**Hand-over after the visit: heavy AGV builder, steering drive wheel**

The customer builds heavy AGVs in short series and sells them through dealers. He needs a steering drive wheel: one driven wheel that also steers, as a complete module bolted under the vehicle. We expect 200 a year.

**Ratings**
- 8,000 kg on the wheel, 48 V supply.
- Traction 6.2 kW, 9.2 kW with steering.
- At the wheel 3,060 N m continuous at 100 deg/s, and 7,650 N m peak. Continuous pull at least 10 kN.
- Steering ±120 degrees at 43 deg/s, 3,000 N m continuous and 6,000 N m peak. It must turn on the spot, fully loaded.
- Parked without power, it must hold 15 kN.

**Room and mass**
- At most 700 mm from the floor to the vehicle's mounting face, with nothing above that face.
- Everything that steers stays inside a circle of 1,150 mm.
- At least 70 mm between the floor and anything but the wheel.
- 505 kg at most.

**Vehicle side**
- Twelve M12 screws on a 464 mm circle.
- A 12-pole M23 socket on the steering axis for low-voltage signals.
- Motor cables arrive in a cable chain, whose end needs two M8 threads 50 mm apart.
- The motor drives stay in the vehicle's certified cabinet.

**Surroundings**
Paint and chemical plants, explosive zones 1 and 2, flameproof to IEC 60079-1, IP65, dusty concrete floors. Dealers' fitters must be able to renew a worn tread without disturbing any gear or bearing setting.

This is a premium product. Reliability sells it, and price comes second, though it will be compared.

Our shop turns, mills, grinds, cuts gears and plate, bends and welds. Regular suppliers do castings, forgings, extrusions, mouldings, heat treatment, coating, electronics and standard drive parts.

## Design

**What the load asks for**

8,000 kg is 78.5 kN, or 39.3 kN for each side of a fork. Turning on the spot is the hard steering case. With 191 mm of flat tread and a friction of 0.7, scrubbing takes about 78.5 kN × 0.7 × 191/4 mm = 2.6 kN m. That fits the 3,000 N m continuous rating and leaves the peak for a wheel stuck in a floor joint.

**Where the traction motor and gears go**

A 6.2 kW motor at 2,000 rpm gives 30 N m. The wheel's 100 deg/s is 16.7 rpm, so I need 120 to 1. With its encoder the motor is 350 mm long. Standing on a 500 mm wheel it would reach 850 mm, and the limit is 700. I lay it along the axle instead. If the gears sat outside the fork too, their 148 mm would push the motor's end from a radius of 512 mm to about 660, and the limit is 575. So the gears go inside the wheel.

Three planetary stages of 6, 5 and 4 make the 120. The first two share a fixed ring gear of 120 teeth, module 1.5. For the last stage I can let the carrier turn the wheel, or fix the planets and let the ring gear turn it. A turning carrier closes the space between the two halves of the axle. Only the sun's bore would be left, with a 25 mm shaft for a bending moment of 39.3 kN × 91 mm = 3.6 kN m, which is over 2,000 MPa. With fixed planets, three posts of the motor-side spindle pass between them, and six M16 screws tie them to the other spindle. The moment adds about 15 kN to the worst screw, against roughly 110 kN of preload (157 mm² at 700 MPa).

At 7,650 N m each output mesh carries 7,650/(3 × 0.126 m) = 20.2 kN. On the 21-tooth sun, module 3 and 45.6 mm wide, that is about 450 MPa at the root, so suns and planets are case-hardened 16MnCr5. Each output pin takes both meshes, 40.5 kN. It is 40 mm thick, held at both ends, and carries two full-complement needle bearings. The second stage's pins see 11.3 kN each, so its carrier has three posts and a cheek that supports their far ends.

The ring gears are broached from tempered 42CrMo4 and not quenched again, so they stay round. Suns and planets are hobbed with backlash for the quench and their flanks aren't ground. This costs some noise and tooth life.

**Wheel and tyre**

The output ring gear is 308 mm across and the larger taper roller bearing 320. They set the core, a ductile iron sand casting with a 410 mm rim. A 45 mm tyre brings it to 500. Polyurethane cast straight onto the core would mean sending the whole hub away. I choose a press-on tyre with a steel band, 0.2 mm tight. Its polyurethane is a conductive grade, because a plain one would insulate the vehicle from the floor and let it charge up in an explosive zone. The hub covers and spindle flanges are smaller than the rim, so a worn tyre presses off the closed hub.

The two taper bearings sit evenly about the steering axis, and a ground shim sets them. The hub seals lie open to floor dust, so they have a dust lip and run on hardened tracks.

**Holding the vehicle**

15 kN at the tread is 3,750 N m at the wheel but only 31 N m on the fast shaft. A 46 N m spring-applied brake sits there, on the side away from the motor, under a cover that comes off with four screws and two jacking threads.

**Fork and steering**

The height adds up as 500 for the wheel, 20 of gap, 25 of top plate and 73 to the ring's mounting face: 618 mm. The fork plates are S355, 45 mm thick. Stress doesn't ask for that. On the motor side the thickness is 22 mm of sunk motor flange, 16.5 of M12 thread and 6.5 of spindle register. A full round of 190 mm radius would leave 60 mm to the floor, so both plates are cut off 170 below the axle.

A four-point ball slewing ring carries the fork. Its outer race is bolted to the vehicle and has 130 teeth of module 4. A 38-tooth pinion on the fork walks round it. An upright steering motor, 312 mm long, under even a 141 mm reducer would hang to 67 mm above the floor. I use a right-angle reducer of 120 to 1 with the motor lying beside the traction motor. The total is 410 to 1. The 3 kW motor's 9.5 N m gives about 3,100 N m at 80% efficiency, and 19 N m gives 6,200. At 6,000 N m the reducer sees 6,000 × 38/130 = 1,754 N m, and it is rated for 2,000 peak.

Limit switches trip at 121.2 degrees. A stop block meets a dog at 125, and hardened dowels take the blow. A home sensor gives the drive its reference.

**Keeping a flame inside**

The motors, their encoder boxes and the brake's room are flameproof enclosures. Where a shaft leaves one it runs through a bore 15 mm long, at least 13 without its chamfers, with 0.2 mm of play. The spigots that close the motors are 17 mm long. Motor leads go through barrier glands and run unbroken to the vehicle's cabinet, so the module has no motor terminals. Brake, switches and sensor plug into a distributor behind the fork. Its trunk rises through a window in the top plate and makes one slack turn inside the slewing ring before it meets the socket on the axis.

**Making 200 a year**

That number pays for no forging dies. Fork plates are flame-cut and milled, the top plate is plasma-cut and faced, and spindles are turned from sawn blanks and ground at their seats. Motor housings are sawn from finned aluminium extrusion, since the section is the same all along. Washers are laser-cut bronze. Bearings, seals, brake, slewing ring, reducer, tyre and the motors' stators and rotors are bought.

**Putting it together**

The tyre and output ring gear go on the core first. The motor-side spindle enters with its planets, then the other bearing, cover and spindle half, and the M16 screws close the axle. Carriers, fixed ring gear and input shaft follow from the motor side. Then come the fork plates, cross members, top plate, brake, traction motor, reducer and steering motor, and last the slewing ring and pinion. The traction motor's mounting screws are reached through holes in its rear cap.

**Check against the brief**

The changes that mass and explosive zones call for below aren't in the model yet: it still has the heavy idle fork plate, wheel core, top plate and idle spindle, and the uncertified distributor and plugs.

- Payload: the axle's screws are checked for 78.5 kN and the tyre is ordered for 8,000 kg; whether its conductive grade carries that, the rest of the load path, a wheel standing on one edge of its tread and the bearings' life are to be worked out and tested.
- Supply and power: met, 48 V, 6.2 + 3 = 9.2 kW.
- Wheel torque and speed: speed is met, 2,000/120 = 16.7 rpm or 100 deg/s. Torque isn't shown: 30 and 75 N m × 120 × 0.85 give just 3,060 and 7,650 N m, and the 15% lost in the gears is a guess. The loss must be measured; if it is higher, the motor must be stronger.
- Pull: met, 3,060/0.25 = 12.2 kN, and still 10.1 kN if the gears lose 30%.
- Steering: speed (43.8 deg/s) and ±120 degrees are met. Torque is only 4% over what is asked, on a guessed loss of 20%, so this loss too must be measured before release, and a larger motor fitted if it falls short. At peak the pinion pushes sideways on the reducer's shaft with 23.1 kN/cos 20° = 24.6 kN. Whether the reducer's bearings take that, and turning on the spot under load, are to be tested.
- Parking: met, 46 × 120/0.25 = 22 kN.
- Height 618 of 700, swept radius 512 of 575 and floor clearance 80 mm for 70: met with a new tread. Once squash and wear together take 10 mm, the tyre must be renewed.
- Vehicle screws, signal plug and cable-chain threads: met, twelve M12 on 464 mm, a 12-pole M23 and two M8 50 mm apart.
- Mass: missed. I estimate 561 kg, 56 too many. The idle fork plate is the first place to look, but all of it weighs only about 45 kg. The wheel core, the top plate and the nearly solid idle spindle must be lightened with it; how far has to be worked out against stress and stiffness, and a cored casting may cost more.
- Explosive zones: missed as it stands. The distributor and its plugs are sealed but not certified, and a certified junction box must replace them. Its size, and the room for its glands and leads behind the fork, have to be worked out. The M23 plug on the steering axis isn't certified either, and no box can replace it, as the customer asks for that socket; whether a certified pair can be had must be found out. The tyre is ordered in a conductive grade for 8,000 kg. Whether that grade carries the load, and the resistance from tread to vehicle, are to be tested; it may wear faster. The flameproof rooms are to be tested.
- IP65: to be tested.
- Tread renewal: met, gears and bearings stay set, but the slewing ring, top plate, brake cover and fork plates must come off, and the brake's lead must be drawn out of its gland.
- Price: not costed.

Three weak spots remain. Steering has no brake, so without power nothing but friction holds the angle. The steering motor needs a holding brake, unless the customer can do without. There is no suspension, so the vehicle must even out the floor; he must say whether his does. Neither answer is in yet. At full power the hub turns about 0.9 kW into heat, and its oil temperature must be worked out before release and measured. If it is too high for the oil, tread or explosive zone, the hub needs cooling.

design.py (build123d, millimetres) builds the pieces and their assembly, and ends with product, the parts list, where each made piece names the folder of its shop programs. Its other words: bodies: what moves as one, the first standing still; joins: how the copies of a body hold; joints: a tree, each at 0 in the pose drawn; couples: gears, screws, belts and cables; followers: pushed along until they touch; cables: drawn only; order: each copy with the way it comes from, and how far; show: about six seconds of the product at work; stands: false if it is held, hung or bolted down; mounted: what a wall, door or bench holds; part_of: the larger machine; yearly: how many are made in a year; spec: the ratings, loads, sizes and flows of such a product; drives: what moves each axis; tools: tool points with their payload; tolerances: datums, sizes and fits that matter, by piece. Part 1 of 4:

FILE: design.py
"""Steering drive wheel for heavy AGVs: 8,000 kg, 48 V, 6.2 kW, 120 to 1 in the hub, steered through a toothed slewing ring."""
import math
from collections import namedtuple

from build123d import *


Turned = namedtuple("Turned", "outside inside grooves edge", defaults=((), (), 0.5))  # (diameter, z) points; grooves (root diameter, z, width); lead-in chamfer
Holes = namedtuple("Holes", "kind size at way depth through sunk pitch", defaults=(0,))
Gear = namedtuple("Gear", "module teeth backlash addendum dedendum shift", defaults=(1, 1.25, 0))
Stage = namedtuple("Stage", "sun planet ring start end pin needle washer")
Motor = namedtuple("Motor", "frame flange_side flange_t flange_corner pilot pcd screw side length fins fin_depth ribs tie_r tie cap_t cap_corner "
                            "bore shrink stack overhang rotor_d rotor_bore shaft fit nose key seal bearing access thread gland_z lead")

UP, DOWN = (0, 0, 1), (0, 0, -1)
PITCH = {3: 0.5, 4: 0.7, 5: 0.8, 6: 1, 8: 1.25, 10: 1.5, 12: 1.75, 16: 2}  # ISO 261 coarse
CLEAR = {3: 3.4, 4: 4.5, 5: 5.5, 6: 6.6, 8: 9, 10: 11, 12: 13.5, 16: 17.5}  # ISO 273 medium
HEAD = {3: 5.5, 4: 7, 5: 8.5, 6: 10, 8: 13, 10: 16, 12: 18, 16: 24}  # ISO 4762
COUNTERBORE = {3: 6.5, 4: 8, 5: 10, 6: 11, 8: 15, 10: 18, 12: 20, 16: 26}
SOCKET = {3: 2.5, 4: 3, 5: 4, 6: 5, 8: 6, 10: 8, 12: 10, 16: 14}
COUNTERSINK = 2.24  # ISO 10642 head, times the size
CENTRE_DEPTH = 3.5  # of a 60 degree centre hole
FINE = 1.5  # pitch of the gland and plug threads
SLIP, SPIGOT, PRESS, END_PLAY = 0.04, 0.06, 0.04, 0.4  # fits: taken on the shaft, unless that is a bought ring
LEAD_IN = 0.8  # of milled bores
EDGE_BREAK, PLATE_BREAK = 0.5, 1  # chamfers on the edges that a hand meets; the top plate's is larger, as its plasma-cut outline strays
SEAT_FIT, NEEDLE_FIT, WHEEL_FIT = 0.012, 0.03, 0.06  # by which bearing rings are tight: ball bearings, drawn cups, the wheel's cups
REGISTER = 0.15  # play of large spigots in milled bores
GROOVE = {2: (1.55, 2.65), 3: (2.35, 3.8)}  # O-ring groove by cord: depth, width
FLAME_L, FLAME_GAP = 15, 0.2  # IEC 60079-1 flame path round a shaft that leaves a flameproof room


def steps(start, *rows):
    """The points of a stepped round from z = start, given as (diameter, z where it ends)."""
    starts = [start, *(z for _, z in rows)]
    return [point for (d, z), z0 in zip(rows, starts) for point in ((d, z0), (d, z))]


def polar(r, angle, *z):
    return (r * math.cos(math.radians(angle)), r * math.sin(math.radians(angle)), *z)


def circle_of(r, count, z, start=0):
    return [polar(r, start + 360 * k / count, z) for k in range(count)]


def on_posts(r, z, *turns):
    """Points on each post between two planets, turned so far from its middle."""
    return [point for turn in turns for point in circle_of(r, PLANETS, z, 180 / PLANETS + turn)]


def tapped(size, at, way, depth, through=False, sunk=0, pitch=None):
    return Holes("tap", size, at, way, depth, through, sunk, pitch or PITCH[size])


def clearance(size, at, way, depth, sunk=0):
    return Holes("clear", size, at, way, depth, True, sunk)


def countersunk(size, at, way, depth):
    return Holes("sink", size, at, way, depth, True, 0)


def reamed(size, at, way, depth, through=False):
    return Holes("ream", size, at, way, depth, through, 0)


def drilled(size, at, way, depth, through=False):
    return Holes("drill", size, at, way, depth, through, 0)


def o_groove(d, z, cord):
    """The groove of an O-ring round a spigot for the bore d, centred on z."""
    depth, width = GROOVE[cord]
    return (d - 2 * depth, z - width / 2, width)


def orbit(stage):
    return stage.sun.module * (stage.sun.teeth + stage.ring.teeth) / 4


def tip_d(gear):
    return gear.module * (gear.teeth + 2 * (gear.shift + gear.addendum))


def root_d(gear):
    return gear.module * (gear.teeth + 2 * (gear.shift - gear.dedendum))


def inner(gear, play):
    """The spaces of an internal gear, as the teeth of the gear that would fill them."""
    return Gear(gear.module, gear.teeth, -play, gear.dedendum, gear.addendum)


def stub(gear):
    """A sun's teeth, turned down to carry the carrier that drives it."""
    return gear._replace(addendum=0.1)


def spline_bore(gear):
    """The broached bore that a toothed shaft slides into."""
    return Gear(gear.module, gear.teeth, gear.backlash - 0.06, gear.addendum + 0.1, min(gear.dedendum - 0.1, 0.8))


# ---- Wheel. Pieces on the axle have z along it, toward the motors, and z = 0 in the middle of the tread.
WHEEL_D, WHEEL_HALF, TREAD_HALF, TREAD_EDGE = 500, 113, 109, 15
AXLE_Z = WHEEL_D / 2
CORE_D, BASE_D, TYRE_FIT = 410, 426, 0.2  # a press-on tyre, whose steel band is tight on the core; a worn one is pressed off the closed hub
COVER_D, COVER_IN, COVER_OUT, COVER_SCREW_R, COVER_SCREWS = 380, 95, 112, 177, 12
COVER_LIP_D, COVER_RING_D = 270, 328
LAND_D, HUB_SEAL_D, HUB_SEAL_W = 260, 290, 15  # the seals' lands are also the cones' shoulders
SEAL_TRACK = (COVER_IN, COVER_OUT)  # each land is hardened here, under the seal's oil lip and its dust lip
BEARING_IN, BEARING_OUT = 41, 92  # both wheel bearings, either side of the middle
DRIVE_BEARING, IDLE_BEARING = (240, 320), (220, 300)  # ISO 355 taper rollers 32948 and 32944; their cones stand still, and slide on the spindles
CUP_W, CONE_CORNER, CAGE_PROUD, TAPER_ROLLER, TAPER_LEAN = 39, 3, 3, 15, 14
BEARING_SHIM = (220.4, 250, 2)  # sets the wheel bearings: ground from 3 to the end play that the hub has without it, 0.9 to 2.8
SHIM_Z = -BEARING_OUT - BEARING_SHIM[2]
CORE_WEB_D, CORE_WEB_T = 276, 16  # the idle bearing's cage turns in the web's bore

# ---- Oil bath. A plug in the idle side's cover is turned to one of two holes in the fork plate: the lowest drains, the other fills to the level
OIL_PLUG, OIL_PLUG_L, OIL_PLUG_R, OIL_LEVEL, OIL_ROOM_D, OIL_ACCESS_D = 12, 10, 154, -40, 322, 16
OIL_WAY_D, OIL_WAY_R, OIL_WAY_TURN = 10, 86, 26  # through the drive spindle's web; one lies lowest
VENT_THREAD, VENT_D, VENT_R, VENT_Z, VENT_ANGLE = 12, 10, 96, -124, 22.5  # the hub breathes through the idle spindle; a quarter turn lower, a drain leads off what passes the tail seal

# ---- Hub gearbox: 6 x 5 x 4 = 120 to 1. Stages 1 and 2 share a fixed ring; stage 3 has fixed pins and turns the wheel
# A gear maker grinds the carburised flanks and nitrides the rings. These are hobbed with backlash for the quench, and the rings are broached from tempered stock and never quenched
PLANETS = 3
FIXED_TEETH, OUTPUT_TEETH = inner(Gear(1.5, 120, 0), 0.08), inner(Gear(3, 84, 0), 0.16)
STAGE_1 = Stage(Gear(1.5, 24, 0.08), Gear(1.5, 48, 0.08), FIXED_TEETH, 101, 115, 20, (20, 26, 12), 40)
STAGE_2 = Stage(Gear(1.5, 30, 0.08), Gear(1.5, 45, 0.08), FIXED_TEETH, 55, 81, 25, (25, 32, 20), 44)
STAGE_3 = Stage(Gear(3, 21, 0.14), Gear(3, 31, 0.14, shift=0.25), OUTPUT_TEETH, -30, 16, 40, (40, 47, 20), 58)  # the shift makes up the planet's half tooth
NEEDLE_WALL, NEEDLE_COUNT = 1, {20: 26, 25: 34, 40: 53}  # drawn cups, ISO 3245; those of stages 2 and 3 have a full set of needles, for the peak torque
WASHER_T, PIN_HEAD_T, PIN_SEAT, PIN_BORE, PIN_SHORT = 1, 3, 12, 10, 0.5  # no pin's end stands proud of its hole, or bottoms in the idle spindle
CARRIER_1_D, CARRIER_1_T, PIN_1_FOOT = 150, 10, 18
CARRIER_2_D, CARRIER_2_T, PIN_2_FOOT = 160, 15, 22
CARRIER_1_Z, CARRIER_2_Z = STAGE_1.start - WASHER_T - CARRIER_1_T, STAGE_2.start - WASHER_T - CARRIER_2_T
POST_2_L, POST_2_BORE, POCKET_2_D = STAGE_2.end - STAGE_2.start + 2 * WASHER_T, 70, 75  # three posts of the second carrier bear a cheek, which holds the pins' other ends
CHEEK_T, CHEEK_BORE, CHEEK_SCREW_R, CHEEK_SCREW_HALF, CHEEK_DOWEL_R, CHEEK_DOWEL_OUT = 7, 60, 68, 14, 60, 4.5
CHEEK_DOWEL_HOLE, CARRIER_POSITION = 10.03, 0.02  # the cheek slips over its dowels; in it and in the carrier, all reamed holes are cut in one set-up to this true position
CHEEK_Z = STAGE_2.end + WASHER_T
CHEEK_IDLE, CHEEK_DRIVE = STAGE_3.start - WASHER_T, STAGE_3.end + WASHER_T  # the spindles' faces either side of stage 3
POST_3_D, POCKET_3_D, WEB_Z = 230, 105, 37  # three posts of the drive spindle are screwed to the idle one, and carry the axle's bending past the planets
TIE, TIE_L, TIE_R, TIE_HALF = 16, 80, 79, 10.5
OUTPUT_RING_D, OUTPUT_RING_END, OUTPUT_SCREW_R, OUTPUT_SCREWS, OUTPUT_SCREW_L = 308, 20, 146, 24, 60
FIXED_RING_D, FIXED_SCREW_R, FIXED_SCREWS, FIXED_SCREW_L, FIXED_SCREW_TURN = 218, 100.5, 12, 75, 15
FIXED_RING_Z, FIXED_RING_W = STAGE_2.start - WASHER_T, 62
THRUST_RING, SUN_WASHER = (35, 62, 3), (25.4, 66, 2)  # bore, diameter, thickness; with the first sun they keep the floating suns and carriers in place
THRUST_SUNK, SUN_WASHER_SUNK, SHOULDER_PLAY = 2.5, 1.2, 0.3  # each is centred by a recess
THRUST_Z = CHEEK_IDLE - THRUST_SUNK
INPUT_D, TAIL_D, INPUT_START, SUN_1_END, INPUT_END = 25, 20, -197, 117, 127
TAIL_LEAD = (17.5, 4)  # DIN 3760 lead-in for the seal: diameter, length
INPUT_KEY = (6, 6, 28, 3.5, 2.8)  # DIN 6885: width, height, length, depth in the shaft, depth in the hub
COUPLING_D, COUPLING_PLAY = 55, 0.5  # shrunk and keyed on the motor's shaft; the first sun floats in its spline
TAIL_BEARING, TAIL_BEARING_Z = (TAIL_D, 42, 12), -105  # ISO 15, 6004; it locates the input shaft both ways
TAIL_SEAL, TAIL_SEAL_Z, LEAK_ROOM_D, TAIL_RELIEF = (TAIL_D, 47, 7), -111, 50, 2  # DIN 3760; it goes in last, over a sleeve that covers the key's seat

# ---- The tail bearing's circlips, DIN 471 20 x 1.2 and DIN 472 42 x 1.75
EXTERNAL_CIRCLIP_SLOT, INTERNAL_CIRCLIP_SLOT = 1.3, 1.85  # groove widths
EXTERNAL_CIRCLIP_T = 1.2  # ring thickness
EXTERNAL_CIRCLIP_LUG = 4  # height of the lugs, across the ring
EXTERNAL_CIRCLIP_B = 2.6  # ring's width opposite the gap
EXTERNAL_CIRCLIP_HOLE = 2  # plier holes
EXTERNAL_CIRCLIP_WIDE = 4  # width of a lug, along the ring
EXTERNAL_CIRCLIP_GROOVE = 19  # groove diameter
EXTERNAL_CIRCLIP_GAP = 3.6  # gap between the lugs, fitted
INTERNAL_CIRCLIP_T = 1.75  # ring thickness
INTERNAL_CIRCLIP_LUG = 5.9  # height of the lugs, across the ring
INTERNAL_CIRCLIP_B = 4.1  # ring's width opposite the gap
INTERNAL_CIRCLIP_HOLE = 2.5  # plier holes
INTERNAL_CIRCLIP_GROOVE = 44.5  # groove diameter
INTERNAL_CIRCLIP_GAP = 7.1  # gap between the lugs, fitted

# ---- Fork
FORK_IN, FORK_T, FORK_R, FORK_FOOT = 135, 45, 190, 170
FORK_OUT = FORK_IN + FORK_T
PLATE_Z, PLATE_T = 520, 25
PLATE_TOP, FORK_TOP = PLATE_Z + PLATE_T, PLATE_Z - AXLE_Z
BAR, BAR_SCREW_X = 40, 45
BAR_Y = FORK_R - BAR / 2
FORK_SCREW_Y, FORK_DOWEL_Y, DOWEL, DOWEL_L = (60, 120), 145, 10, 24  # one dowel in each fork plate, at opposite corners of the fork
M12_SINK = 13
DRIVE_FLANGE_D, DRIVE_FLANGE_Z, DRIVE_SCREW_R, DRIVE_SCREWS = 300, 114, 139, 12
DRIVE_SPIGOT_D, DRIVE_SPIGOT_Z, CARRIER_ROOM_D, DRIVE_BORE_D, REGISTER_DEPTH = 240, 141, 186, 76, 6.5
INPUT_COVER_D, INPUT_COVER_Z, INPUT_BOSS_D, INPUT_COVER_BORE = 224, 126, 160, 70
IDLE_NECK_D = 230
IDLE_SCREW_R, IDLE_SCREWS, IDLE_SPIGOT_D, IDLE_SPIGOT_Z, BRAKE_FACE, IDLE_BORE_D = 102, 8, 170, -152, -160, 36
MOTOR_POCKET, POCKET_RELIEF, POCKET_RELIEF_AT = 176, 17, 83
LEAD_Y, LEAD_D = 39, 14.5  # the brake lead's straight way to the idle fork plate's rear edge

# ---- Brake and its cover
BRAKE_D, BRAKE_L, BRAKE_PCD, BRAKE_SLEEVE, BRAKE_DISC, BRAKE_PLATE, BRAKE_GAP, BRAKE_HUB, BRAKE_HUB_L = 148, 55, 132, 11, 10, 8, 0.3, 42, 30
FRICTION_T, BRAKE_SCREW_L = 2, 70  # the disc rubs on a plate that is renewed with it
BRAKE_COVER_D, BRAKE_COVER_END, BRAKE_CONE_D, BRAKE_CONE_Z, BRAKE_STEP_D = 164, -243, 180, -205, 167
BRAKE_FLANGE_D, BRAKE_FLANGE_T, BRAKE_SPIGOT_L, BRAKE_COVER_WALL, BRAKE_COVER_SCREWS = 230, 8, 8, 3.5, 4

# ---- Steering
RING_TEETH, PINION_TEETH = Gear(4, 130, 0.2, 0.75), Gear(4, 38, 0.2)
RING_BOTTOM, RING_TEETH_TOP, RING_TOP, RING_LAND_D = 558, 608, 618, 502
RACE_D, RACE_GAP, RING_BORE, RING_SCREW_R, MOUNT_R, RING_SCREWS = 414, 2, 314, 180, 232, 12
BALL_D, BALLS = 25, 44
PLUG_PIN_ANGLE, PLUG_PIN_R = -45, 170
PINION_ANGLE = 105
PINION_X, PINION_Y = polar(RING_TEETH.module * (RING_TEETH.teeth + PINION_TEETH.teeth) / 2, PINION_ANGLE)
PINION_Z, PINION_W, PINION_RECESS_D, PINION_CAP_D, PINION_CAP_T = 559, 54, 92, 64, 6
PINION_SPLINE, PINION_CAP_PILOT = Gear(2, 25, 0.06, 0.5, 0.6), 4
STEER_RANGE, REDUCER_RATIO = 120, 120
REDUCER_D, REDUCER_L, REDUCER_PILOT, REDUCER_SCREW_R, REDUCER_SCREWS, REDUCER_BOX = 150, 141, 100, 64, 6, 136
REDUCER_FLANGE_T, REDUCER_RIB_L, REDUCER_RIB_T, REDUCER_RIB_PITCH = 16, 34, 6, 50
STEER_MOTOR_X, STEER_MOTOR_Z = 34, 295

# ---- Top plate
PLATE_R = 278
DOWEL_SLOT_L, DOWEL_SLOT_W, DOWEL_SLOT_DEPTH = 12, DOWEL + SLIP, 13  # of the fork's two dowels, and of the slewing ring's, one meets a reamed hole and one a slot that points at it
RING_DOWEL_ANGLE = PINION_ANGLE - 90  # square to the pinion, so that both of the ring's dowels hold the gears' centre distance
PLATE_WINGS = [(219, -321, 66), (330, -150, 60), (330, 150, 60), (249, 275, 40), (60, 255, 0)]  # x, y, corner radius
NOTCH_X, NOTCH_HALF, NOTCH_R, NOTCH_EDGE_R = 273, 85, 20, 12
LUG_W, LUG_END, LUG_R = 150, 412, 6
LUG_ROOT_R = 3  # the chamfer runs round it
WINDOW_X, WINDOW_W, WINDOW_L, WINDOW_R = -115, 40, 124, 6
TRUNK_D, LEAD_BUNDLE_D, BRAKE_LEAD_D, CLAMP_WALL, CLAMP_LEG, CLAMP_REACH = 7, 9, 4, 1.5, 3, 7.5  # cable clamps; the reach is from the cable to the screw
TRUNK_CLAMP_Y, LEAD_CLAMP_X, LEAD_CLAMP_Y, BRAKE_CLAMP_X, BRAKE_CLAMP_Z = 90, 205, 150, -143, 400
SEAT_X, SEAT_Y, SEAT_D, SEAT_SCREW_R = 186, -248, 44, 32  # for the optional absolute encoder
ANCHOR_X, ANCHOR_Y = 250, (-140, -190)  # under the wing, for the moving end of the vehicle's cable chain

# ---- Limit switches, home sensor and stops
SWITCH_ANGLE, SWITCH_R, SWITCH_L, SWITCH_W, SWITCH_H = 20, 288, 40, 38, 18
SWITCH_SCREW_X, SWITCH_SCREW_Y, SWITCH_TAIL_Y, SWITCH_TAIL_L, ROLLER_R, ROLLER_D, SWITCH_TRAVEL = 7, 12.5, 12, 14, 264, 10, 5
SENSOR_R, SENSOR_L, SENSOR_W, SENSOR_H, SENSOR_SCREW_X = 238, 32, 20, 6, (19, 27)
TARGET_ANGLE, TARGET_R, TARGET_W, TARGET_L = -28, 246, 20, 36  # a flag under the ring; the drive counts from its edge to straight ahead
TARGET_T, TARGET_SCREW_Y = 5, 9  # it passes 2 over the sensor, which is sure of 2.8 and blind to the ring at 7
DOG_ANGLE, STOP_ANGLE, STOP_T = 145.5, 125, 11  # a switch is 0.6 into its 2 of pretravel at 120 degrees, and trips at 121.2; at 125 the block meets the dog, flat on a radial face
DOG_IN, DOG_RAMP, DOG_OUT, DOG_HALF, DOG_FLAT = 212, 256, 262, 7, 14
DOG_DOWEL_R, DOG_DOWEL_Y, DOG_SCREW_R, DOG_SCREW_Y = 228, 13, 246, 11  # hardened dowels take the blow, the screws only hold down
STOP_R, STOP_W, STOP_DOWEL_ANGLE, STOP_SCREW_ANGLE = 222, 24, 10, 4
STOP_DOWEL_OUT, STOP_DOWEL_FIT, STOP_DOWEL_HOLE = 8, 0.01, 10.1  # the dowels are m6, and tight in the ring and the plate; the blind holes of dogs and block slip over them
STOP_HALF, STOP_DOWEL_IN = DOG_ANGLE - DOG_HALF - STOP_ANGLE, DOWEL_L - STOP_DOWEL_OUT
BOX_X, BOX_L, BOX_W, BOX_T, BOX_SCREW_X, PORT_X, PLUG_L, TRUNK_PLUG_L = 62, 116, 30, 20, 51, (-33, -11, 11, 33), 32, 26  # signal distributor

# ---- Motors. z = 0 is the mounting face, +z toward the encoder; the pilots, bolt circles and shafts are those of the 180 and 130 servo frames.
# Each housing is shrunk onto its stator, and is still 0.05 tight at 100 C.
TRACTION = Motor(frame=176, flange_side=174, flange_t=22, flange_corner=10, pilot=114.3, pcd=200, screw=12, side=172, length=251, fins=19, fin_depth=3, ribs=3,
                 tie_r=89, tie=6, cap_t=24, cap_corner=22, bore=156, shrink=0.2, stack=(54, 180), overhang=14, rotor_d=96, rotor_bore=45,
                 shaft=35, fit=PRESS, nose=30, key=(10, 8, 25, 5, 3.3), seal=(38, 62, 7), bearing=(40, 80, 18), access=13, thread=36, gland_z=235, lead=12)
STEERING = Motor(frame=130, flange_side=130, flange_t=18, flange_corner=8, pilot=110, pcd=145, screw=8, side=126, length=220, fins=13, fin_depth=2.5, ribs=2,
                 tie_r=64, tie=5, cap_t=21, cap_corner=12, bore=110, shrink=0.15, stack=(50, 160), overhang=14, rotor_d=66, rotor_bore=32,
                 shaft=22, fit=-SLIP, nose=45, key=(6, 6, 32, 3.5, 2.8), seal=(25, 40, 7), bearing=(25, 52, 15), access=14, thread=32, gland_z=203, lead=9)
TRACTION_X = FORK_OUT - TRACTION.flange_t
FIN_PITCH, FIN_GAP, RIB_PITCH, RIB_GAP, RIB_DEPTH, TIE_ANGLE = 6, 3, 4.5, 2, 1.2, 31
PILOT_L, REAR_BEARING, STUB_D, STATOR_SHOULDER, AIR_GAP, SLOTS, POLES = 6, (25, 52, 15), 16, 1.5, 1, 12, 10
REGISTER_L, REGISTER_RING = 17, 2.5  # every spigot of a motor has its O-ring near the root, and an IEC 60079-1 flame path of 12.5 beyond it
WAVE_WASHER, WAVE_ROOM, WAVE_PRESS, WAVES = (42, 51, 0.5), 1.5, 0.2, 3  # preloads the rear bearing, which slides as the case warms; pressed flat, it stops the rotor short of the encoder's chip
HOLDER_D, HOLDER_L, HOLDER_STEM = 12, 6, 1.2  # keeps the magnet's field clear of the steel shaft
ENCODER_SIDE, ENCODER_L, ENCODER_EDGE, ENCODER_SCREW_AT, ENCODER_GLAND_X, ENCODER_GLAND_Z, EARTH_Y = 86, 53, 3, 35, -19, 35, 36
ENCODER_BORE, ENCODER_BORE_L, ENCODER_WALL, ENCODER_SINK = 76, 24, 13, 11  # the end wall keeps the IEC 60079-1 rest under the earth screw's hole
ENCODER_ROOM_D, ENCODER_ROOM_CORNER, GLAND_WALL = 75.5, 12, 8.5  # behind the bore, a flat wall takes the gland's whole thread as its flame path
BOARD_D, BOARD_T, BOARD_SCREW_R, BOARD_HOLE, STANDOFF_L, MAGNET_D, MAGNET_T, MAGNET_GAP = 62, 1.6, 26, 3.2, 10, 8, 3, 2.5
WIRE_D, WIRE_R = 6.5, 31.5  # the thermistor's way through the cap
SIGNAL_THREAD, BRAKE_THREAD = 20, 16  # EN 60423 gland threads; the traction gland's is the M36 of DIN 89280, as no M40 can be tapped
EARTH_LEAD_D = 9  # 16 mm2
TRACTION_GLAND = [(52, 31, 0), (50, 48, 6), (47, 59, 0), (42, 78, 0)]  # across, height where it ends, flats
STEERING_GLAND = [(50, 29, 0), (48, 35, 6), (43, 42, 0), (46, 52, 6), (46, 62, 0), (42, 80, 0)]
SIGNAL_GLAND = [(30, 7, 6), (24, 10, 0), (28, 20, 6), (28, 27, 0), (23, 39, 0)]
BRAKE_GLAND = [(19, 4, 6), (16, 8, 0), (19, 16, 6), (16, 19, 0)]
BREATHER = [(14, 5, 6), (12, 11, 0)]


# ---- Sketches and features that many pieces share
def contours(part):
    """The outside and the inside of a turned piece from low z to high, with a lead-in on every outer corner."""
    inside = part.inside or [(0, part.outside[0][1]), (0, part.outside[-1][1])]
    loop = [Vector(d / 2, z) for d, z in (*part.outside, *inside[::-1])]
    sides = ([], [])
    for k, point in enumerate(loop):
        before, after = loop[k - 1] - point, loop[(k + 1) % len(loop)] - point
        size = min(part.edge, 0.45 * before.length, 0.45 * after.length)
        square = before.normalized().cross(after.normalized()).Z < -0.999 and point.X > 0 and size > 0.1
        cut = [point + before.normalized() * size, point + after.normalized() * size] if square else [point]
        sides[k >= len(part.outside)].extend((2 * p.X, p.Y) for p in cut)
    return sides[0], sides[1][::-1]


def section(part):
    """Half the section of a turned piece, to revolve about z."""
    outside, inside = contours(part)
    with BuildSketch(Plane.XZ) as half:
        Polygon(*[(d / 2, z) for d, z in outside + inside[::-1]], align=None)
        for root, z, width in part.grooves:
            with Locations((root / 2, z)):
                Rectangle(10, width, align=(Align.MIN, Align.MIN), mode=Mode.SUBTRACT)
    return half.sketch


def ring(bore, d, width, edge=0.5):
    return Turned(steps(0, (d, width)), steps(0, (bore, width)), edge=edge)


def flanks(gear, count=3):
    """Each tooth's two flanks as lists of points, anticlockwise, the first tooth on +x: 20 degree involutes, radial under the base circle."""
    pitch_r, pressure = gear.module * gear.teeth / 2, math.radians(20)
    base_r, low_r, tip_r = pitch_r * math.cos(pressure), root_d(gear) / 2, tip_d(gear) / 2
    involute = lambda angle: math.tan(angle) - angle
    thickness = gear.module * (math.pi / 2 + 2 * gear.shift * math.tan(pressure)) - gear.backlash
    half = lambda r: math.degrees(thickness / (2 * pitch_r) + involute(pressure) - involute(math.acos(min(base_r / r, 1))))
    start = max(base_r, low_r)
    radii = [low_r] * (start - low_r > 0.01) + [start + (tip_r - start) * (k / (count - 1)) ** 1.3 for k in range(count)]
    return [[polar(r, 360 * tooth / gear.teeth + side * half(r)) for r in radii[::-side]] for tooth in range(gear.teeth) for side in (-1, 1)]


def teeth(gear, z=0):
    """The outline of a spur gear at the height z."""
    edges, sides = [], flanks(gear)
    for k, (flank, following) in enumerate(zip(sides, sides[1:] + sides[:1])):
        rising = flank[::-1] if k % 2 else flank
        edges.append(Edge.make_three_point_arc(*rising[-3:]))
        if len(rising) > 3:
            edges.append(Edge.make_line(*rising[:2]))
        a, b = Vector(flank[-1]), Vector(following[0])
        edges.append(Edge.make_three_point_arc(a, (a + b).normalized() * a.length, b))
    return Face(Wire(edges)).moved(Pos(0, 0, z))


def rounded(points):
    """A polygon through (x, y, corner radius)."""
    with BuildSketch() as shape:
        Polygon(*[p[:2] for p in points], align=None)
        for x, y, r in points:
            if r:
                fillet(shape.vertices().sort_by_distance((x, y, 0))[0], r)
    return shape.sketch


def bevelled_square(side, corner, z=0):
    with BuildSketch(Plane.XY.offset(z)) as shape:
        Rectangle(side, side)
        chamfer(shape.vertices(), corner)
    return shape.sketch


def core_d(size, pitch):
    """The tap drill."""
    return round(size - pitch + 0.01, 1)


def ream_drill(size):
    return round(size - 0.2, 1)


def mouth_d(holes):
    """The diameter at which a plain or counterbored hole starts."""
    if holes.kind == "clear":
        return (COUNTERBORE if holes.sunk else CLEAR)[holes.size]
    return holes.size


def sink(d, depth):
    Cylinder(d / 2, depth, align=(Align.CENTER, Align.CENTER, Align.MAX), mode=Mode.SUBTRACT)


def lead_in(builder, d, z):
    """Chamfers the mouth of the bore d, at the height z."""
    rims = builder.edges().filter_by(GeomType.CIRCLE).filter_by_position(Axis.Z, z - 0.01, z + 0.01)
    chamfer([rim for rim in rims if abs(2 * rim.radius - d) < 0.01], LEAD_IN)


def level_face(builder, z):
    """The largest flat face at the height z."""
    return builder.faces().filter_by(Plane.XY).filter_by_position(Axis.Z, z - 0.01, z + 0.01).sort_by(SortBy.AREA)[-1]


def break_outline(builder, *heights):
    """Chamfers the outline of the face at each height."""
    chamfer([edge for z in heights for edge in level_face(builder, z).outer_wire().edges()], EDGE_BREAK)


def mouths(holes, down=0):
    """Where each hole starts, with z pointing out of it."""
    way = Vector(holes.way)
    return [Plane(Vector(p) + way * down, z_dir=-way).location for p in holes.at]


def drill(*patterns):
    """Cuts hole patterns into the part that is being built."""
    for holes in patterns:
        with Locations(*mouths(holes)):
            sink(CLEAR[holes.size] if holes.kind in ("clear", "sink") else holes.size, holes.depth)
            if holes.kind == "tap" and not holes.through:
                sink(core_d(holes.size, holes.pitch), holes.depth + 3 * holes.pitch)
            if holes.kind == "ream" and not holes.through:
                sink(ream_drill(holes.size), holes.depth + 1)
            if holes.sunk:
                sink(COUNTERBORE[holes.size] if holes.kind == "clear" else CLEAR[holes.size], holes.sunk)
            if holes.kind == "sink":
                top = COUNTERSINK * holes.size / 2
                Cone(1, top, top - 1, align=(Align.CENTER, Align.CENTER, Align.MAX), mode=Mode.SUBTRACT)


def break_mouths(*patterns):
    """Chamfers the mouths of holes that lie open to the hand."""
    for holes in patterns:
        r = mouth_d(holes) / 2
        with Locations(*mouths(holes)):
            Cone(r - EDGE_BREAK, r + EDGE_BREAK, 2 * EDGE_BREAK, align=(Align.CENTER, Align.CENTER, Align.MAX), mode=Mode.SUBTRACT)


def key_floor(key, d, z):
    """The floor of a key's seat in a shaft of diameter d; it faces +x."""
    return Plane((d / 2 - key[3], 0, z), x_dir=UP, z_dir=(1, 0, 0))


def keyseat(key, d, z):
    with BuildSketch(key_floor(key, d, z)) as seat:
        SlotOverall(key[2], key[0])
    return seat.sketch


def keyway(key, d, start, end):
    """Cuts a hub's keyway toward +x."""
    with Locations((0, 0, start)):
        Box(d / 2 + key[4], key[0], end - start, align=(Align.MIN, Align.CENTER, Align.MIN), mode=Mode.SUBTRACT)


# ---- Wheel
RING_SEAT = CORE_WEB_T - BEARING_IN
CORE_BORE = steps(-WHEEL_HALF, (COVER_D, -COVER_IN), (OIL_ROOM_D, -BEARING_IN - CUP_W - 1), (IDLE_BEARING[1] - WHEEL_FIT, -BEARING_IN), (CORE_WEB_D, RING_SEAT),
                  (OUTPUT_RING_D, BEARING_IN), (DRIVE_BEARING[1] - WHEEL_FIT, COVER_IN), (COVER_D, WHEEL_HALF))
WHEEL_CORE = Turned(steps(-WHEEL_HALF, (CORE_D + TYRE_FIT, WHEEL_HALF)), CORE_BORE)
CORE_RING_HOLES = tapped(8, circle_of(OUTPUT_SCREW_R, OUTPUT_SCREWS, RING_SEAT), DOWN, CORE_WEB_T, through=True)
CORE_COVER_HOLES = [tapped(8, circle_of(COVER_SCREW_R, COVER_SCREWS, side * COVER_IN), (0, 0, -side), 15) for side in (1, -1)]


def make_wheel_core():
    with BuildPart() as core:
        revolve(section(WHEEL_CORE), Axis.Z)
        drill(CORE_RING_HOLES, *CORE_COVER_HOLES)
    return core.part


def make_tread_base():
    """The tyre's steel band."""
    return turned_piece(Turned(steps(-WHEEL_HALF, (BASE_D, WHEEL_HALF)), steps(-WHEEL_HALF, (CORE_D, WHEEL_HALF)), edge=1))


def make_tread():
    with BuildPart() as tread:
        with BuildSketch(Plane.XZ) as half:
            Polygon((BASE_D / 2, WHEEL_HALF), (BASE_D / 2, -WHEEL_HALF), (WHEEL_D / 2, -TREAD_HALF), (WHEEL_D / 2, TREAD_HALF), align=None)
            fillet(half.vertices().group_by(Axis.X)[-1], TREAD_EDGE)
        revolve(axis=Axis.Z)
    return tread.part


COVER_T = COVER_OUT - COVER_IN
HUB_COVER = Turned(steps(0, (COVER_D - REGISTER, COVER_T)), steps(0, (HUB_SEAL_D, HUB_SEAL_W), (COVER_LIP_D, COVER_T)))
COVER_HOLES = clearance(8, circle_of(COVER_SCREW_R, COVER_SCREWS, COVER_T), DOWN, COVER_T, sunk=9)
OIL_PORT = tapped(OIL_PLUG, [polar(OIL_PLUG_R, -90, COVER_T)], DOWN, COVER_T, through=True, pitch=FINE)


def make_hub_cover():
    depth, width = GROOVE[3]
    with BuildPart() as cover:
        revolve(section(HUB_COVER), Axis.Z)
        with BuildSketch():  # O-ring groove
            Circle(COVER_RING_D / 2 + width)
            Circle(COVER_RING_D / 2, mode=Mode.SUBTRACT)
        extrude(amount=depth, mode=Mode.SUBTRACT)
        drill(COVER_HOLES, OIL_PORT)
    return cover.part


# ---- Spindles
DRIVE_SPINDLE = Turned(steps(CHEEK_IDLE, (POST_3_D, BEARING_IN - 2), (DRIVE_BEARING[0] - SLIP, BEARING_OUT), (LAND_D, DRIVE_FLANGE_Z), (DRIVE_FLANGE_D, FORK_IN),
                             (DRIVE_SPIGOT_D - REGISTER, DRIVE_SPIGOT_Z)),
                       steps(CHEEK_IDLE, (DRIVE_BORE_D, WEB_Z), (CARRIER_ROOM_D, FIXED_RING_Z), (FIXED_RING_D, INPUT_COVER_Z), (INPUT_COVER_D, DRIVE_SPIGOT_Z)), edge=1)
DRIVE_PIN_SEATS = reamed(STAGE_3.pin, circle_of(orbit(STAGE_3), PLANETS, CHEEK_DRIVE), UP, PIN_SEAT, through=True)
TIE_HOLES = clearance(TIE, on_posts(TIE_R, WEB_Z, -TIE_HALF, TIE_HALF), DOWN, WEB_Z - CHEEK_IDLE, sunk=TIE + 0.5)
OIL_WAYS = drilled(OIL_WAY_D, circle_of(OIL_WAY_R, PLANETS, CHEEK_DRIVE, OIL_WAY_TURN), UP, WEB_Z - CHEEK_DRIVE, through=True)
FIXED_RING_THREADS = tapped(8, circle_of(FIXED_SCREW_R, FIXED_SCREWS, FIXED_RING_Z, FIXED_SCREW_TURN), DOWN, 16)
DRIVE_FLANGE_HOLES = tapped(12, circle_of(DRIVE_SCREW_R, DRIVE_SCREWS, FORK_IN), DOWN, FORK_IN - DRIVE_FLANGE_Z, through=True)


def make_drive_spindle():
    with BuildPart() as spindle:
        revolve(section(DRIVE_SPINDLE), Axis.Z)
        with Locations(*DRIVE_PIN_SEATS.at):  # the planets' pockets leave three posts
            sink(POCKET_3_D, CHEEK_DRIVE - CHEEK_IDLE)
        drill(DRIVE_PIN_SEATS, TIE_HOLES, OIL_WAYS, FIXED_RING_THREADS, DRIVE_FLANGE_HOLES)
    return spindle.part


TAIL_SHOULDER = TAIL_BEARING_Z + TAIL_BEARING[2]
IDLE_SPINDLE = Turned(steps(BRAKE_FACE, (BRAKE_D, IDLE_SPIGOT_Z), (IDLE_SPIGOT_D - REGISTER, -FORK_IN), (IDLE_NECK_D, -WHEEL_HALF), (LAND_D, SHIM_Z),
                            (IDLE_BEARING[0] - SLIP, 2 - BEARING_IN), (IDLE_BEARING[0] - 4, CHEEK_IDLE)),
                      steps(BRAKE_FACE, (LEAK_ROOM_D, TAIL_SEAL_Z - TAIL_SEAL[2] - 1), (TAIL_SEAL[1], TAIL_SEAL_Z), (TAIL_BEARING[1] + SLIP / 2, TAIL_SHOULDER),
                            (IDLE_BORE_D, TAIL_SHOULDER + TAIL_RELIEF), (INPUT_D + FLAME_GAP, TAIL_SHOULDER + TAIL_RELIEF + FLAME_L), (IDLE_BORE_D, THRUST_Z),
                            (THRUST_RING[1] + 0.4, CHEEK_IDLE)),
                      [o_groove(IDLE_SPIGOT_D, (IDLE_SPIGOT_Z - FORK_IN) / 2, 2)], edge=1)
BORE_CLIP_GROOVE = (INTERNAL_CIRCLIP_GROOVE, TAIL_BEARING_Z - INTERNAL_CIRCLIP_SLOT, INTERNAL_CIRCLIP_SLOT)
IDLE_PIN_SEATS = reamed(STAGE_3.pin, circle_of(orbit(STAGE_3), PLANETS, CHEEK_IDLE), DOWN, PIN_SEAT, through=True)
TIE_THREADS = tapped(TIE, on_posts(TIE_R, CHEEK_IDLE, -TIE_HALF, TIE_HALF), DOWN, 2 * TIE)
IDLE_THREADS = tapped(12, circle_of(IDLE_SCREW_R, IDLE_SCREWS, -FORK_IN), UP, 20)
BRAKE_THREADS = tapped(6, circle_of(BRAKE_PCD / 2, 3, BRAKE_FACE, 90), UP, 16)
VENT_PORTS = [tapped(VENT_THREAD, [polar(IDLE_NECK_D / 2, angle, VENT_Z)], polar(-1, angle, 0), 13, pitch=FINE) for angle in (VENT_ANGLE, VENT_ANGLE - 90)]
VENT_WAY = drilled(VENT_D, [polar(VENT_R, VENT_ANGLE, CHEEK_IDLE)], DOWN, CHEEK_IDLE - VENT_Z + VENT_D / 2)
DRAIN_WAY = drilled(core_d(VENT_THREAD, FINE), VENT_PORTS[1].at, VENT_PORTS[1].way, (IDLE_NECK_D - LEAK_ROOM_D) / 2 + 1, through=True)


def make_idle_spindle():
    d, z, width = BORE_CLIP_GROOVE
    with BuildPart() as spindle:
        revolve(section(IDLE_SPINDLE), Axis.Z)
        with Locations((0, 0, z + width)):
            sink(d, width)
        drill(IDLE_PIN_SEATS, TIE_THREADS, IDLE_THREADS, BRAKE_THREADS)
        lead_in(spindle, STAGE_3.pin, CHEEK_IDLE)
        drill(*VENT_PORTS, VENT_WAY, DRAIN_WAY)
    return spindle.part


INPUT_COVER_RIM = FORK_IN + REGISTER_DEPTH - END_PLAY / 2  # shut in by the fork plate, which seats on the spindle's flange alone
INPUT_COVER = Turned(steps(INPUT_COVER_Z, (INPUT_COVER_D - SPIGOT, INPUT_COVER_RIM), (INPUT_BOSS_D - 0.4, TRACTION_X - 0.5)),
                     steps(INPUT_COVER_Z, (INPUT_COVER_BORE, TRACTION_X - PILOT_L - 1), (TRACTION.pilot, TRACTION_X - 0.5)),
                     [o_groove(INPUT_COVER_D, (INPUT_COVER_Z + DRIVE_SPIGOT_Z) / 2, 3)])


def make_input_cover():
    with BuildPart() as cover:
        revolve(section(INPUT_COVER), Axis.Z)
    return cover.part


# ---- Gears
def blank(gear, bore, width):
    return ring(bore, tip_d(gear), width)


def spur_gear(gear, turned):
    with BuildPart() as wheel:
        revolve(section(turned), Axis.Z)
        extrude(teeth(gear), turned.outside[-1][1], dir=UP, mode=Mode.INTERSECT, clean=False)
    return wheel.part


def planet_blank(stage):
    return blank(stage.planet, stage.needle[1] - NEEDLE_FIT, stage.end - stage.start - END_PLAY)


def sun_blank(gear, start, carrier_z, carrier_t):
    """z = 0 is the end that lies at start; the carrier stops on the shoulder where the full teeth begin."""
    end = carrier_z + carrier_t - SUN_WASHER_SUNK - start - END_PLAY / 2
    return Turned(steps(0, (tip_d(gear), carrier_z - start - SHOULDER_PLAY), (tip_d(stub(gear)), end)), steps(0, (STAGE_2.needle[1] - NEEDLE_FIT, end)), edge=0.3)


SUN_3_Z = THRUST_Z + THRUST_RING[2]
SUN_2, SUN_3 = sun_blank(STAGE_2.sun, STAGE_2.start, CARRIER_1_Z, CARRIER_1_T), sun_blank(STAGE_3.sun, SUN_3_Z, CARRIER_2_Z, CARRIER_2_T)


def make_first_planet():
    return spur_gear(STAGE_1.planet, planet_blank(STAGE_1))


def make_second_planet():
    return spur_gear(STAGE_2.planet, planet_blank(STAGE_2))


def make_output_planet():
    return spur_gear(STAGE_3.planet, planet_blank(STAGE_3))


def make_second_sun():
    return spur_gear(STAGE_2.sun, SUN_2)


def make_output_sun():
    return spur_gear(STAGE_3.sun, SUN_3)


SHAFT_CLIP_GROOVE = (EXTERNAL_CIRCLIP_GROOVE, TAIL_BEARING_Z - EXTERNAL_CIRCLIP_SLOT, EXTERNAL_CIRCLIP_SLOT)
INPUT_SHAFT = Turned([(TAIL_LEAD[0], INPUT_START), *steps(INPUT_START + TAIL_LEAD[1], (TAIL_D - SLIP / 2, TAIL_BEARING_Z - 4), (TAIL_D + SEAT_FIT, TAIL_SHOULDER), (INPUT_D, STAGE_1.start),
                                                          (tip_d(STAGE_1.sun), SUN_1_END), (tip_d(stub(STAGE_1.sun)), INPUT_END))], grooves=[SHAFT_CLIP_GROOVE])
INPUT_KEY_Z = BRAKE_FACE - FRICTION_T - BRAKE_HUB_L / 2


def make_input_shaft():
    with BuildPart() as shaft:
        revolve(section(INPUT_SHAFT), Axis.Z)
        with BuildSketch(Plane.XY.offset(STAGE_1.start)):  # the first sun is cut on the shaft; its teeth run on as the coupling's spline
            Circle(tip_d(STAGE_1.sun))
            add(teeth(STAGE_1.sun), mode=Mode.SUBTRACT)
        extrude(amount=INPUT_END - STAGE_1.start, mode=Mode.SUBTRACT)
        extrude(keyseat(INPUT_KEY, TAIL_D, INPUT_KEY_Z), INPUT_KEY[3] + 1, mode=Mode.SUBTRACT)
    return shaft.part


def seal_z(motor):
    """The floor of the shaft seal's seat in a motor's flange; the flame path and the front bearing lie behind it."""
    return motor.flange_t + REGISTER_L - motor.bearing[2] - 1 - FLAME_L


def neck_z(motor):
    """The shoulder behind a motor shaft's nose."""
    return seal_z(motor) - motor.seal[2] - 1


COUPLING_SPLINE = spline_bore(stub(STAGE_1.sun))
COUPLING_START, COUPLING_STEP, COUPLING_END = SUN_1_END + COUPLING_PLAY, INPUT_END + COUPLING_PLAY, TRACTION_X + neck_z(TRACTION)
COUPLING_RELIEF = (44, COUPLING_STEP, 4.15)  # chip room between the spline and the keyway
COUPLING = Turned(steps(COUPLING_START, (COUPLING_D, COUPLING_END)), steps(COUPLING_START, (root_d(COUPLING_SPLINE) - 0.5, COUPLING_STEP), (TRACTION.shaft, COUPLING_END)))


def make_coupling():
    d, z, width = COUPLING_RELIEF
    with BuildPart() as coupling:
        revolve(section(COUPLING), Axis.Z)
        with Locations((0, 0, z + width)):
            sink(d, width)
        keyway(TRACTION.key, TRACTION.shaft, z + width, COUPLING_END)
        extrude(teeth(COUPLING_SPLINE, COUPLING_START), COUPLING_STEP - COUPLING_START, dir=UP, mode=Mode.SUBTRACT, clean=False)
    return coupling.part


def carrier_features(stage, driven, d, thickness, foot, *posts):
    """A carrier's blank with the sun washer's recess, its pin holes, and the spline on the next sun; posts: their bore and where they end."""
    spline = spline_bore(stub(driven.sun))
    bore = steps(0, (root_d(spline) - 0.5, thickness - SUN_WASHER_SUNK), (SUN_WASHER[1] + 0.4, thickness), *posts)
    return Turned(steps(0, (d, bore[-1][1])), bore, edge=0.3), reamed(foot, circle_of(orbit(stage), PLANETS, thickness), DOWN, thickness, through=True), spline


POST_2_END = CARRIER_2_T + POST_2_L
FIRST_CARRIER = carrier_features(STAGE_1, STAGE_2, CARRIER_1_D, CARRIER_1_T, PIN_1_FOOT)
SECOND_CARRIER = carrier_features(STAGE_2, STAGE_3, CARRIER_2_D, CARRIER_2_T, PIN_2_FOOT, (POST_2_BORE, POST_2_END))
POST_THREADS = tapped(8, on_posts(CHEEK_SCREW_R, POST_2_END, -CHEEK_SCREW_HALF, CHEEK_SCREW_HALF), DOWN, 16)
POST_DOWELS = reamed(DOWEL, on_posts(CHEEK_DOWEL_R, POST_2_END, 0), DOWN, DOWEL_L - CHEEK_DOWEL_OUT)
CHEEK_HOLES = countersunk(8, on_posts(CHEEK_SCREW_R, CHEEK_T, -CHEEK_SCREW_HALF, CHEEK_SCREW_HALF), DOWN, CHEEK_T)
CHEEK_BORES = [reamed(PIN_2_FOOT, circle_of(orbit(STAGE_2), PLANETS, 0), UP, CHEEK_T, through=True), reamed(CHEEK_DOWEL_HOLE, on_posts(CHEEK_DOWEL_R, 0, 0), UP, CHEEK_DOWEL_OUT + END_PLAY / 2)]


def carrier(turned, pin_holes, spline, pocket_d=0, *post_holes):
    with BuildPart() as disc:
        revolve(section(turned), Axis.Z)
        if pocket_d:
            with Locations(*mouths(pin_holes, -POST_2_L)):
                sink(pocket_d, POST_2_L)
        drill(pin_holes, *post_holes)
        extrude(teeth(spline), pin_holes.depth, dir=UP, mode=Mode.SUBTRACT, clean=False)
    return disc.part


def make_first_carrier():
    return carrier(*FIRST_CARRIER)


def make_second_carrier():
    return carrier(*SECOND_CARRIER, POCKET_2_D, POST_THREADS, POST_DOWELS)


def make_carrier_cheek():
    with BuildPart() as cheek:
        add(flat_ring(CHEEK_BORE, CARRIER_2_D, CHEEK_T))
        drill(CHEEK_HOLES, *CHEEK_BORES)
    return cheek.part


# z = 0 is where a pin leaves the piece on its idle side. The first and second are pressed into their carriers, the output pins into the drive spindle.
RUN_1, RUN_3 = STAGE_1.end - STAGE_1.start + 2 * WASHER_T, CHEEK_DRIVE - CHEEK_IDLE
FIRST_PIN = Turned(steps(PIN_SHORT - CARRIER_1_T, (PIN_1_FOOT + PRESS, 0), (STAGE_1.pin, RUN_1), (STAGE_1.washer, RUN_1 + PIN_HEAD_T)), edge=0.3)
SECOND_PIN = Turned(steps(PIN_SHORT - CARRIER_2_T, (PIN_2_FOOT + PRESS, 0), (STAGE_2.pin, POST_2_L - END_PLAY / 2), (PIN_2_FOOT - SLIP, POST_2_L + CHEEK_T - PIN_SHORT)))
OUTPUT_PIN = Turned(steps(PIN_SHORT - PIN_SEAT, (STAGE_3.pin - SLIP, 0), (STAGE_3.pin, RUN_3), (STAGE_3.pin + PRESS, RUN_3 + PIN_SEAT)),
                    steps(PIN_SHORT - PIN_SEAT, (PIN_BORE, RUN_3 + PIN_SEAT)), edge=1)


def turned_piece(turned):
    with BuildPart() as piece:
        revolve(section(turned), Axis.Z)
    return piece.part


def make_first_pin():
    return turned_piece(FIRST_PIN)


def make_second_pin():
    return turned_piece(SECOND_PIN)


def make_output_pin():
    return turned_piece(OUTPUT_PIN)


def flat_ring(bore, d, thickness):
    with BuildPart() as washer:
        with BuildSketch():
            Circle(d / 2)
            Circle(bore / 2, mode=Mode.SUBTRACT)
        extrude(amount=thickness)
    return washer.part


def planet_washer(stage):
    return flat_ring(stage.pin + 0.3, stage.washer, WASHER_T)


def make_first_washer():
    return planet_washer(STAGE_1)


def make_second_washer():
    return planet_washer(STAGE_2)


def make_output_washer():
    return planet_washer(STAGE_3)


def make_thrust_ring():
    return flat_ring(*THRUST_RING)


def make_sun_washer():
    return flat_ring(*SUN_WASHER)


def make_bearing_shim():
    return flat_ring(*BEARING_SHIM)


FIXED_RING = ring(root_d(FIXED_TEETH) - 0.5, FIXED_RING_D - SPIGOT, FIXED_RING_W, edge=0.8)
FIXED_RING_HOLES = clearance(8, circle_of(FIXED_SCREW_R, FIXED_SCREWS, FIXED_RING_W, FIXED_SCREW_TURN), DOWN, FIXED_RING_W)
OUTPUT_RING_W = OUTPUT_RING_END - CHEEK_IDLE

OUTPUT_RING = Turned(steps(0, (CORE_WEB_D - 0.4, RING_SEAT - CHEEK_IDLE), (OUTPUT_RING_D - SPIGOT, OUTPUT_RING_W)), steps(0, (root_d(OUTPUT_TEETH) - 0.5, OUTPUT_RING_W)), edge=0.8)
OUTPUT_RING_HOLES = clearance(8, circle_of(OUTPUT_SCREW_R, OUTPUT_SCREWS, OUTPUT_RING_W), DOWN, OUTPUT_RING_END - RING_SEAT)


def ring_gear(turned, gear, holes):
    with BuildPart() as annulus:
        revolve(section(turned), Axis.Z)
        drill(holes)
        extrude(teeth(gear), turned.outside[-1][1], dir=UP, mode=Mode.SUBTRACT, clean=False)
    return annulus.part


def make_fixed_ring_gear():
    return ring_gear(FIXED_RING, FIXED_TEETH, FIXED_RING_HOLES)


def make_output_ring_gear():
    return ring_gear(OUTPUT_RING, OUTPUT_TEETH, OUTPUT_RING_HOLES)


# ---- Fork. A fork plate has its origin on the axle, y up, and z = 0 on its inner face.
def fork_outline():
    with BuildSketch() as outline:
        Circle(FORK_R)
        Rectangle(2 * FORK_R, FORK_TOP, align=(Align.CENTER, Align.MIN))
        with Locations((0, -FORK_FOOT)):
            Rectangle(2 * FORK_R, FORK_R, align=(Align.CENTER, Align.MAX), mode=Mode.SUBTRACT)
    return outline.sketch


def motor_pocket():
    with BuildSketch() as pocket:
        RectangleRounded(MOTOR_POCKET, MOTOR_POCKET, POCKET_RELIEF / 2)
        with GridLocations(2 * POCKET_RELIEF_AT, 2 * POCKET_RELIEF_AT, 2, 2):
            Circle(POCKET_RELIEF / 2)
    return pocket.sketch


FORK_EDGE_HOLES = [tapped(12, [(side * y, FORK_TOP, FORK_T / 2) for y in FORK_SCREW_Y for side in (-1, 1)], (0, -1, 0), 27),
                   reamed(DOWEL, [(FORK_DOWEL_Y, FORK_TOP, FORK_T / 2)], (0, -1, 0), DOWEL_L / 2)]
FORK_BAR_HOLES = clearance(12, [(side * BAR_Y, FORK_TOP - BAR / 2, FORK_T) for side in (-1, 1)], DOWN, FORK_T, sunk=M12_SINK)
DRIVE_PLATE_HOLES = clearance(12, circle_of(DRIVE_SCREW_R, DRIVE_SCREWS, FORK_T), DOWN, FORK_T, sunk=M12_SINK)
POCKET_FLOOR, RECESS_FLOOR = FORK_T - TRACTION.flange_t, FORK_T - BRAKE_FLANGE_T
MOTOR_THREADS = tapped(12, circle_of(TRACTION.pcd / 2, 4, POCKET_FLOOR, 45), DOWN, POCKET_FLOOR - REGISTER_DEPTH, through=True)
IDLE_PLATE_HOLES = clearance(12, circle_of(IDLE_SCREW_R, IDLE_SCREWS, RECESS_FLOOR), DOWN, RECESS_FLOOR, sunk=M12_SINK)
BRAKE_COVER_THREADS = tapped(6, circle_of(IDLE_SCREW_R, BRAKE_COVER_SCREWS, RECESS_FLOOR, 180 / IDLE_SCREWS), DOWN, 12)
OIL_ACCESS = drilled(OIL_ACCESS_D, [polar(OIL_PLUG_R, angle, FORK_T) for angle in (-90, math.degrees(math.asin(OIL_LEVEL / OIL_PLUG_R)))], DOWN, FORK_T, through=True)
LEAD_THREAD = tapped(BRAKE_THREAD, [(-FORK_R, LEAD_Y, FORK_T / 2)], (1, 0, 0), 10, pitch=FINE)
LEAD_WAY = drilled(LEAD_D, LEAD_THREAD.at, LEAD_THREAD.way, FORK_R - math.sqrt((IDLE_SPIGOT_D / 2) ** 2 - (LEAD_Y + LEAD_D) ** 2), through=True)
BRAKE_CLAMP_THREAD = tapped(4, [(-FORK_R, BRAKE_CLAMP_Z - AXLE_Z, BRAKE_LEAD_D / 2 + CLAMP_REACH - BRAKE_CLAMP_X - FORK_IN)], (1, 0, 0), 9)


def make_drive_fork_plate():
    with BuildPart() as plate:
        extrude(fork_outline(), FORK_T)
        extrude(motor_pocket().moved(Pos(0, 0, POCKET_FLOOR)), TRACTION.flange_t, mode=Mode.SUBTRACT)
        chamfer(level_face(plate, 0).edges() + level_face(plate, FORK_T).edges(), EDGE_BREAK)
        with Locations((0, 0, FORK_T)):
            sink(INPUT_BOSS_D, FORK_T)
        with Locations((0, 0, REGISTER_DEPTH)):  # the spindle's register
            sink(DRIVE_SPIGOT_D, FORK_T)
        lead_in(plate, DRIVE_SPIGOT_D, 0)
        drill(DRIVE_PLATE_HOLES, MOTOR_THREADS, FORK_BAR_HOLES, *FORK_EDGE_HOLES)
        break_mouths(DRIVE_PLATE_HOLES, FORK_BAR_HOLES)
    return plate.part


def make_idle_fork_plate():
    with BuildPart() as plate:
        extrude(fork_outline(), FORK_T)
        with Locations((0, 0, FORK_T)):
            sink(IDLE_SPIGOT_D, FORK_T)
            sink(BRAKE_FLANGE_D + 1, BRAKE_FLANGE_T)
        break_outline(plate, 0, FORK_T)
        lead_in(plate, BRAKE_FLANGE_D + 1, FORK_T)
        for z in (0, RECESS_FLOOR):
            lead_in(plate, IDLE_SPIGOT_D, z)
        drill(IDLE_PLATE_HOLES, BRAKE_COVER_THREADS, BRAKE_CLAMP_THREAD, FORK_BAR_HOLES, *FORK_EDGE_HOLES)
        drill(OIL_ACCESS, LEAD_THREAD, LEAD_WAY)
        break_mouths(OIL_ACCESS, FORK_BAR_HOLES)
    return plate.part


BAR_TOP_HOLES = tapped(12, [(side * BAR_SCREW_X, 0, BAR / 2) for side in (-1, 1)], DOWN, 27)
BAR_END_HOLES = [tapped(12, [(side * FORK_IN, 0, 0)], (-side, 0, 0), 22) for side in (-1, 1)]
BAR_BOX_HOLES = tapped(4, [(BOX_X + side * BOX_SCREW_X, BAR / 2, 0) for side in (-1, 1)], (0, -1, 0), 8)


def make_cross_member():
    with BuildPart() as bar:
        Box(2 * FORK_IN, BAR, BAR)
        drill(BAR_TOP_HOLES, BAR_BOX_HOLES, *BAR_END_HOLES)
    return bar.part


def plate_outline():
    x, y, _ = PLATE_WINGS[0]
    tangent = math.degrees(math.atan2(y, x) - math.acos(PLATE_R / math.hypot(x, y)))  # where the front wing leaves the round
    with BuildSketch() as outline:
        Circle(PLATE_R)
        add(rounded([(*polar(PLATE_R, tangent), 0), *PLATE_WINGS, (0, 0, 0)]))
        with Locations((PINION_X, LUG_END)):
            RectangleRounded(LUG_W, LUG_END - FORK_R, LUG_R, align=(Align.CENTER, Align.MAX))
        fillet([v for v in outline.vertices() if abs(abs(v.X - PINION_X) - LUG_W / 2) < 0.01 and v.Y < PINION_Y], LUG_ROOT_R)
        with Locations((NOTCH_X, 0)):  # the switches' and the sensor's leads pass here
            RectangleRounded(PLATE_R, 2 * NOTCH_HALF, NOTCH_R, align=(Align.MIN, Align.CENTER), mode=Mode.SUBTRACT)
        fillet([v for v in outline.vertices().group_by(Axis.X)[-1] if abs(abs(v.Y) - NOTCH_HALF) < 0.01], NOTCH_EDGE_R)
        with Locations((WINDOW_X, 0)):
            RectangleRounded(WINDOW_W, WINDOW_L, WINDOW_R, mode=Mode.SUBTRACT)
        with Locations((SEAT_X, SEAT_Y)):
            Circle(SEAT_D / 2, mode=Mode.SUBTRACT)
    return outline.sketch


def turned_by(angle, x, y, z):
    return polar(math.hypot(x, y), angle + math.degrees(math.atan2(y, x)), z)


FORK_MID = FORK_IN + FORK_T / 2
PLATE_FORK_HOLES = clearance(12, [(a * FORK_MID, b * y, PLATE_T) for a in (-1, 1) for y in FORK_SCREW_Y for b in (-1, 1)]
                             + [(a * BAR_SCREW_X, b * BAR_Y, PLATE_T) for a in (-1, 1) for b in (-1, 1)], DOWN, PLATE_T, sunk=M12_SINK)
FORK_DOWELS_AT = [(side * FORK_MID, side * FORK_DOWEL_Y, PLATE_T) for side in (1, -1)]
RING_DOWELS_AT = circle_of(RING_SCREW_R, 2, PLATE_T, RING_DOWEL_ANGLE)
PLATE_DOWELS = [reamed(DOWEL, FORK_DOWELS_AT[:1], DOWN, PLATE_T, through=True), reamed(DOWEL, RING_DOWELS_AT[:1], DOWN, DOWEL_L / 2)]
FORK_SLOT_AT, RING_SLOT_AT = (*FORK_DOWELS_AT[1][:2], 0), RING_DOWELS_AT[1]
PLATE_RING_THREADS = tapped(12, circle_of(RING_SCREW_R, RING_SCREWS, PLATE_T), DOWN, PLATE_T, through=True)
PLATE_REDUCER_HOLES = clearance(10, [(PINION_X + x, PINION_Y + y, z) for x, y, z in circle_of(REDUCER_SCREW_R, REDUCER_SCREWS, PLATE_T, 30)], DOWN, PLATE_T, sunk=11)
PLATE_SEAT_THREADS = tapped(6, [(SEAT_X + x, SEAT_Y + y, z) for x, y, z in circle_of(SEAT_SCREW_R, 4, PLATE_T)], DOWN, 12)
PLATE_SWITCH_THREADS = tapped(4, [turned_by(a * SWITCH_ANGLE, SWITCH_R + SWITCH_SCREW_X, b * SWITCH_SCREW_Y, PLATE_T) for a in (1, -1) for b in (-1, 1)], DOWN, 9)
PLATE_SENSOR_HOLES = clearance(3, [(SENSOR_R + x, 0, 0) for x in SENSOR_SCREW_X], UP, PLATE_T)  # from below, so that the sensor comes out with the ring in place
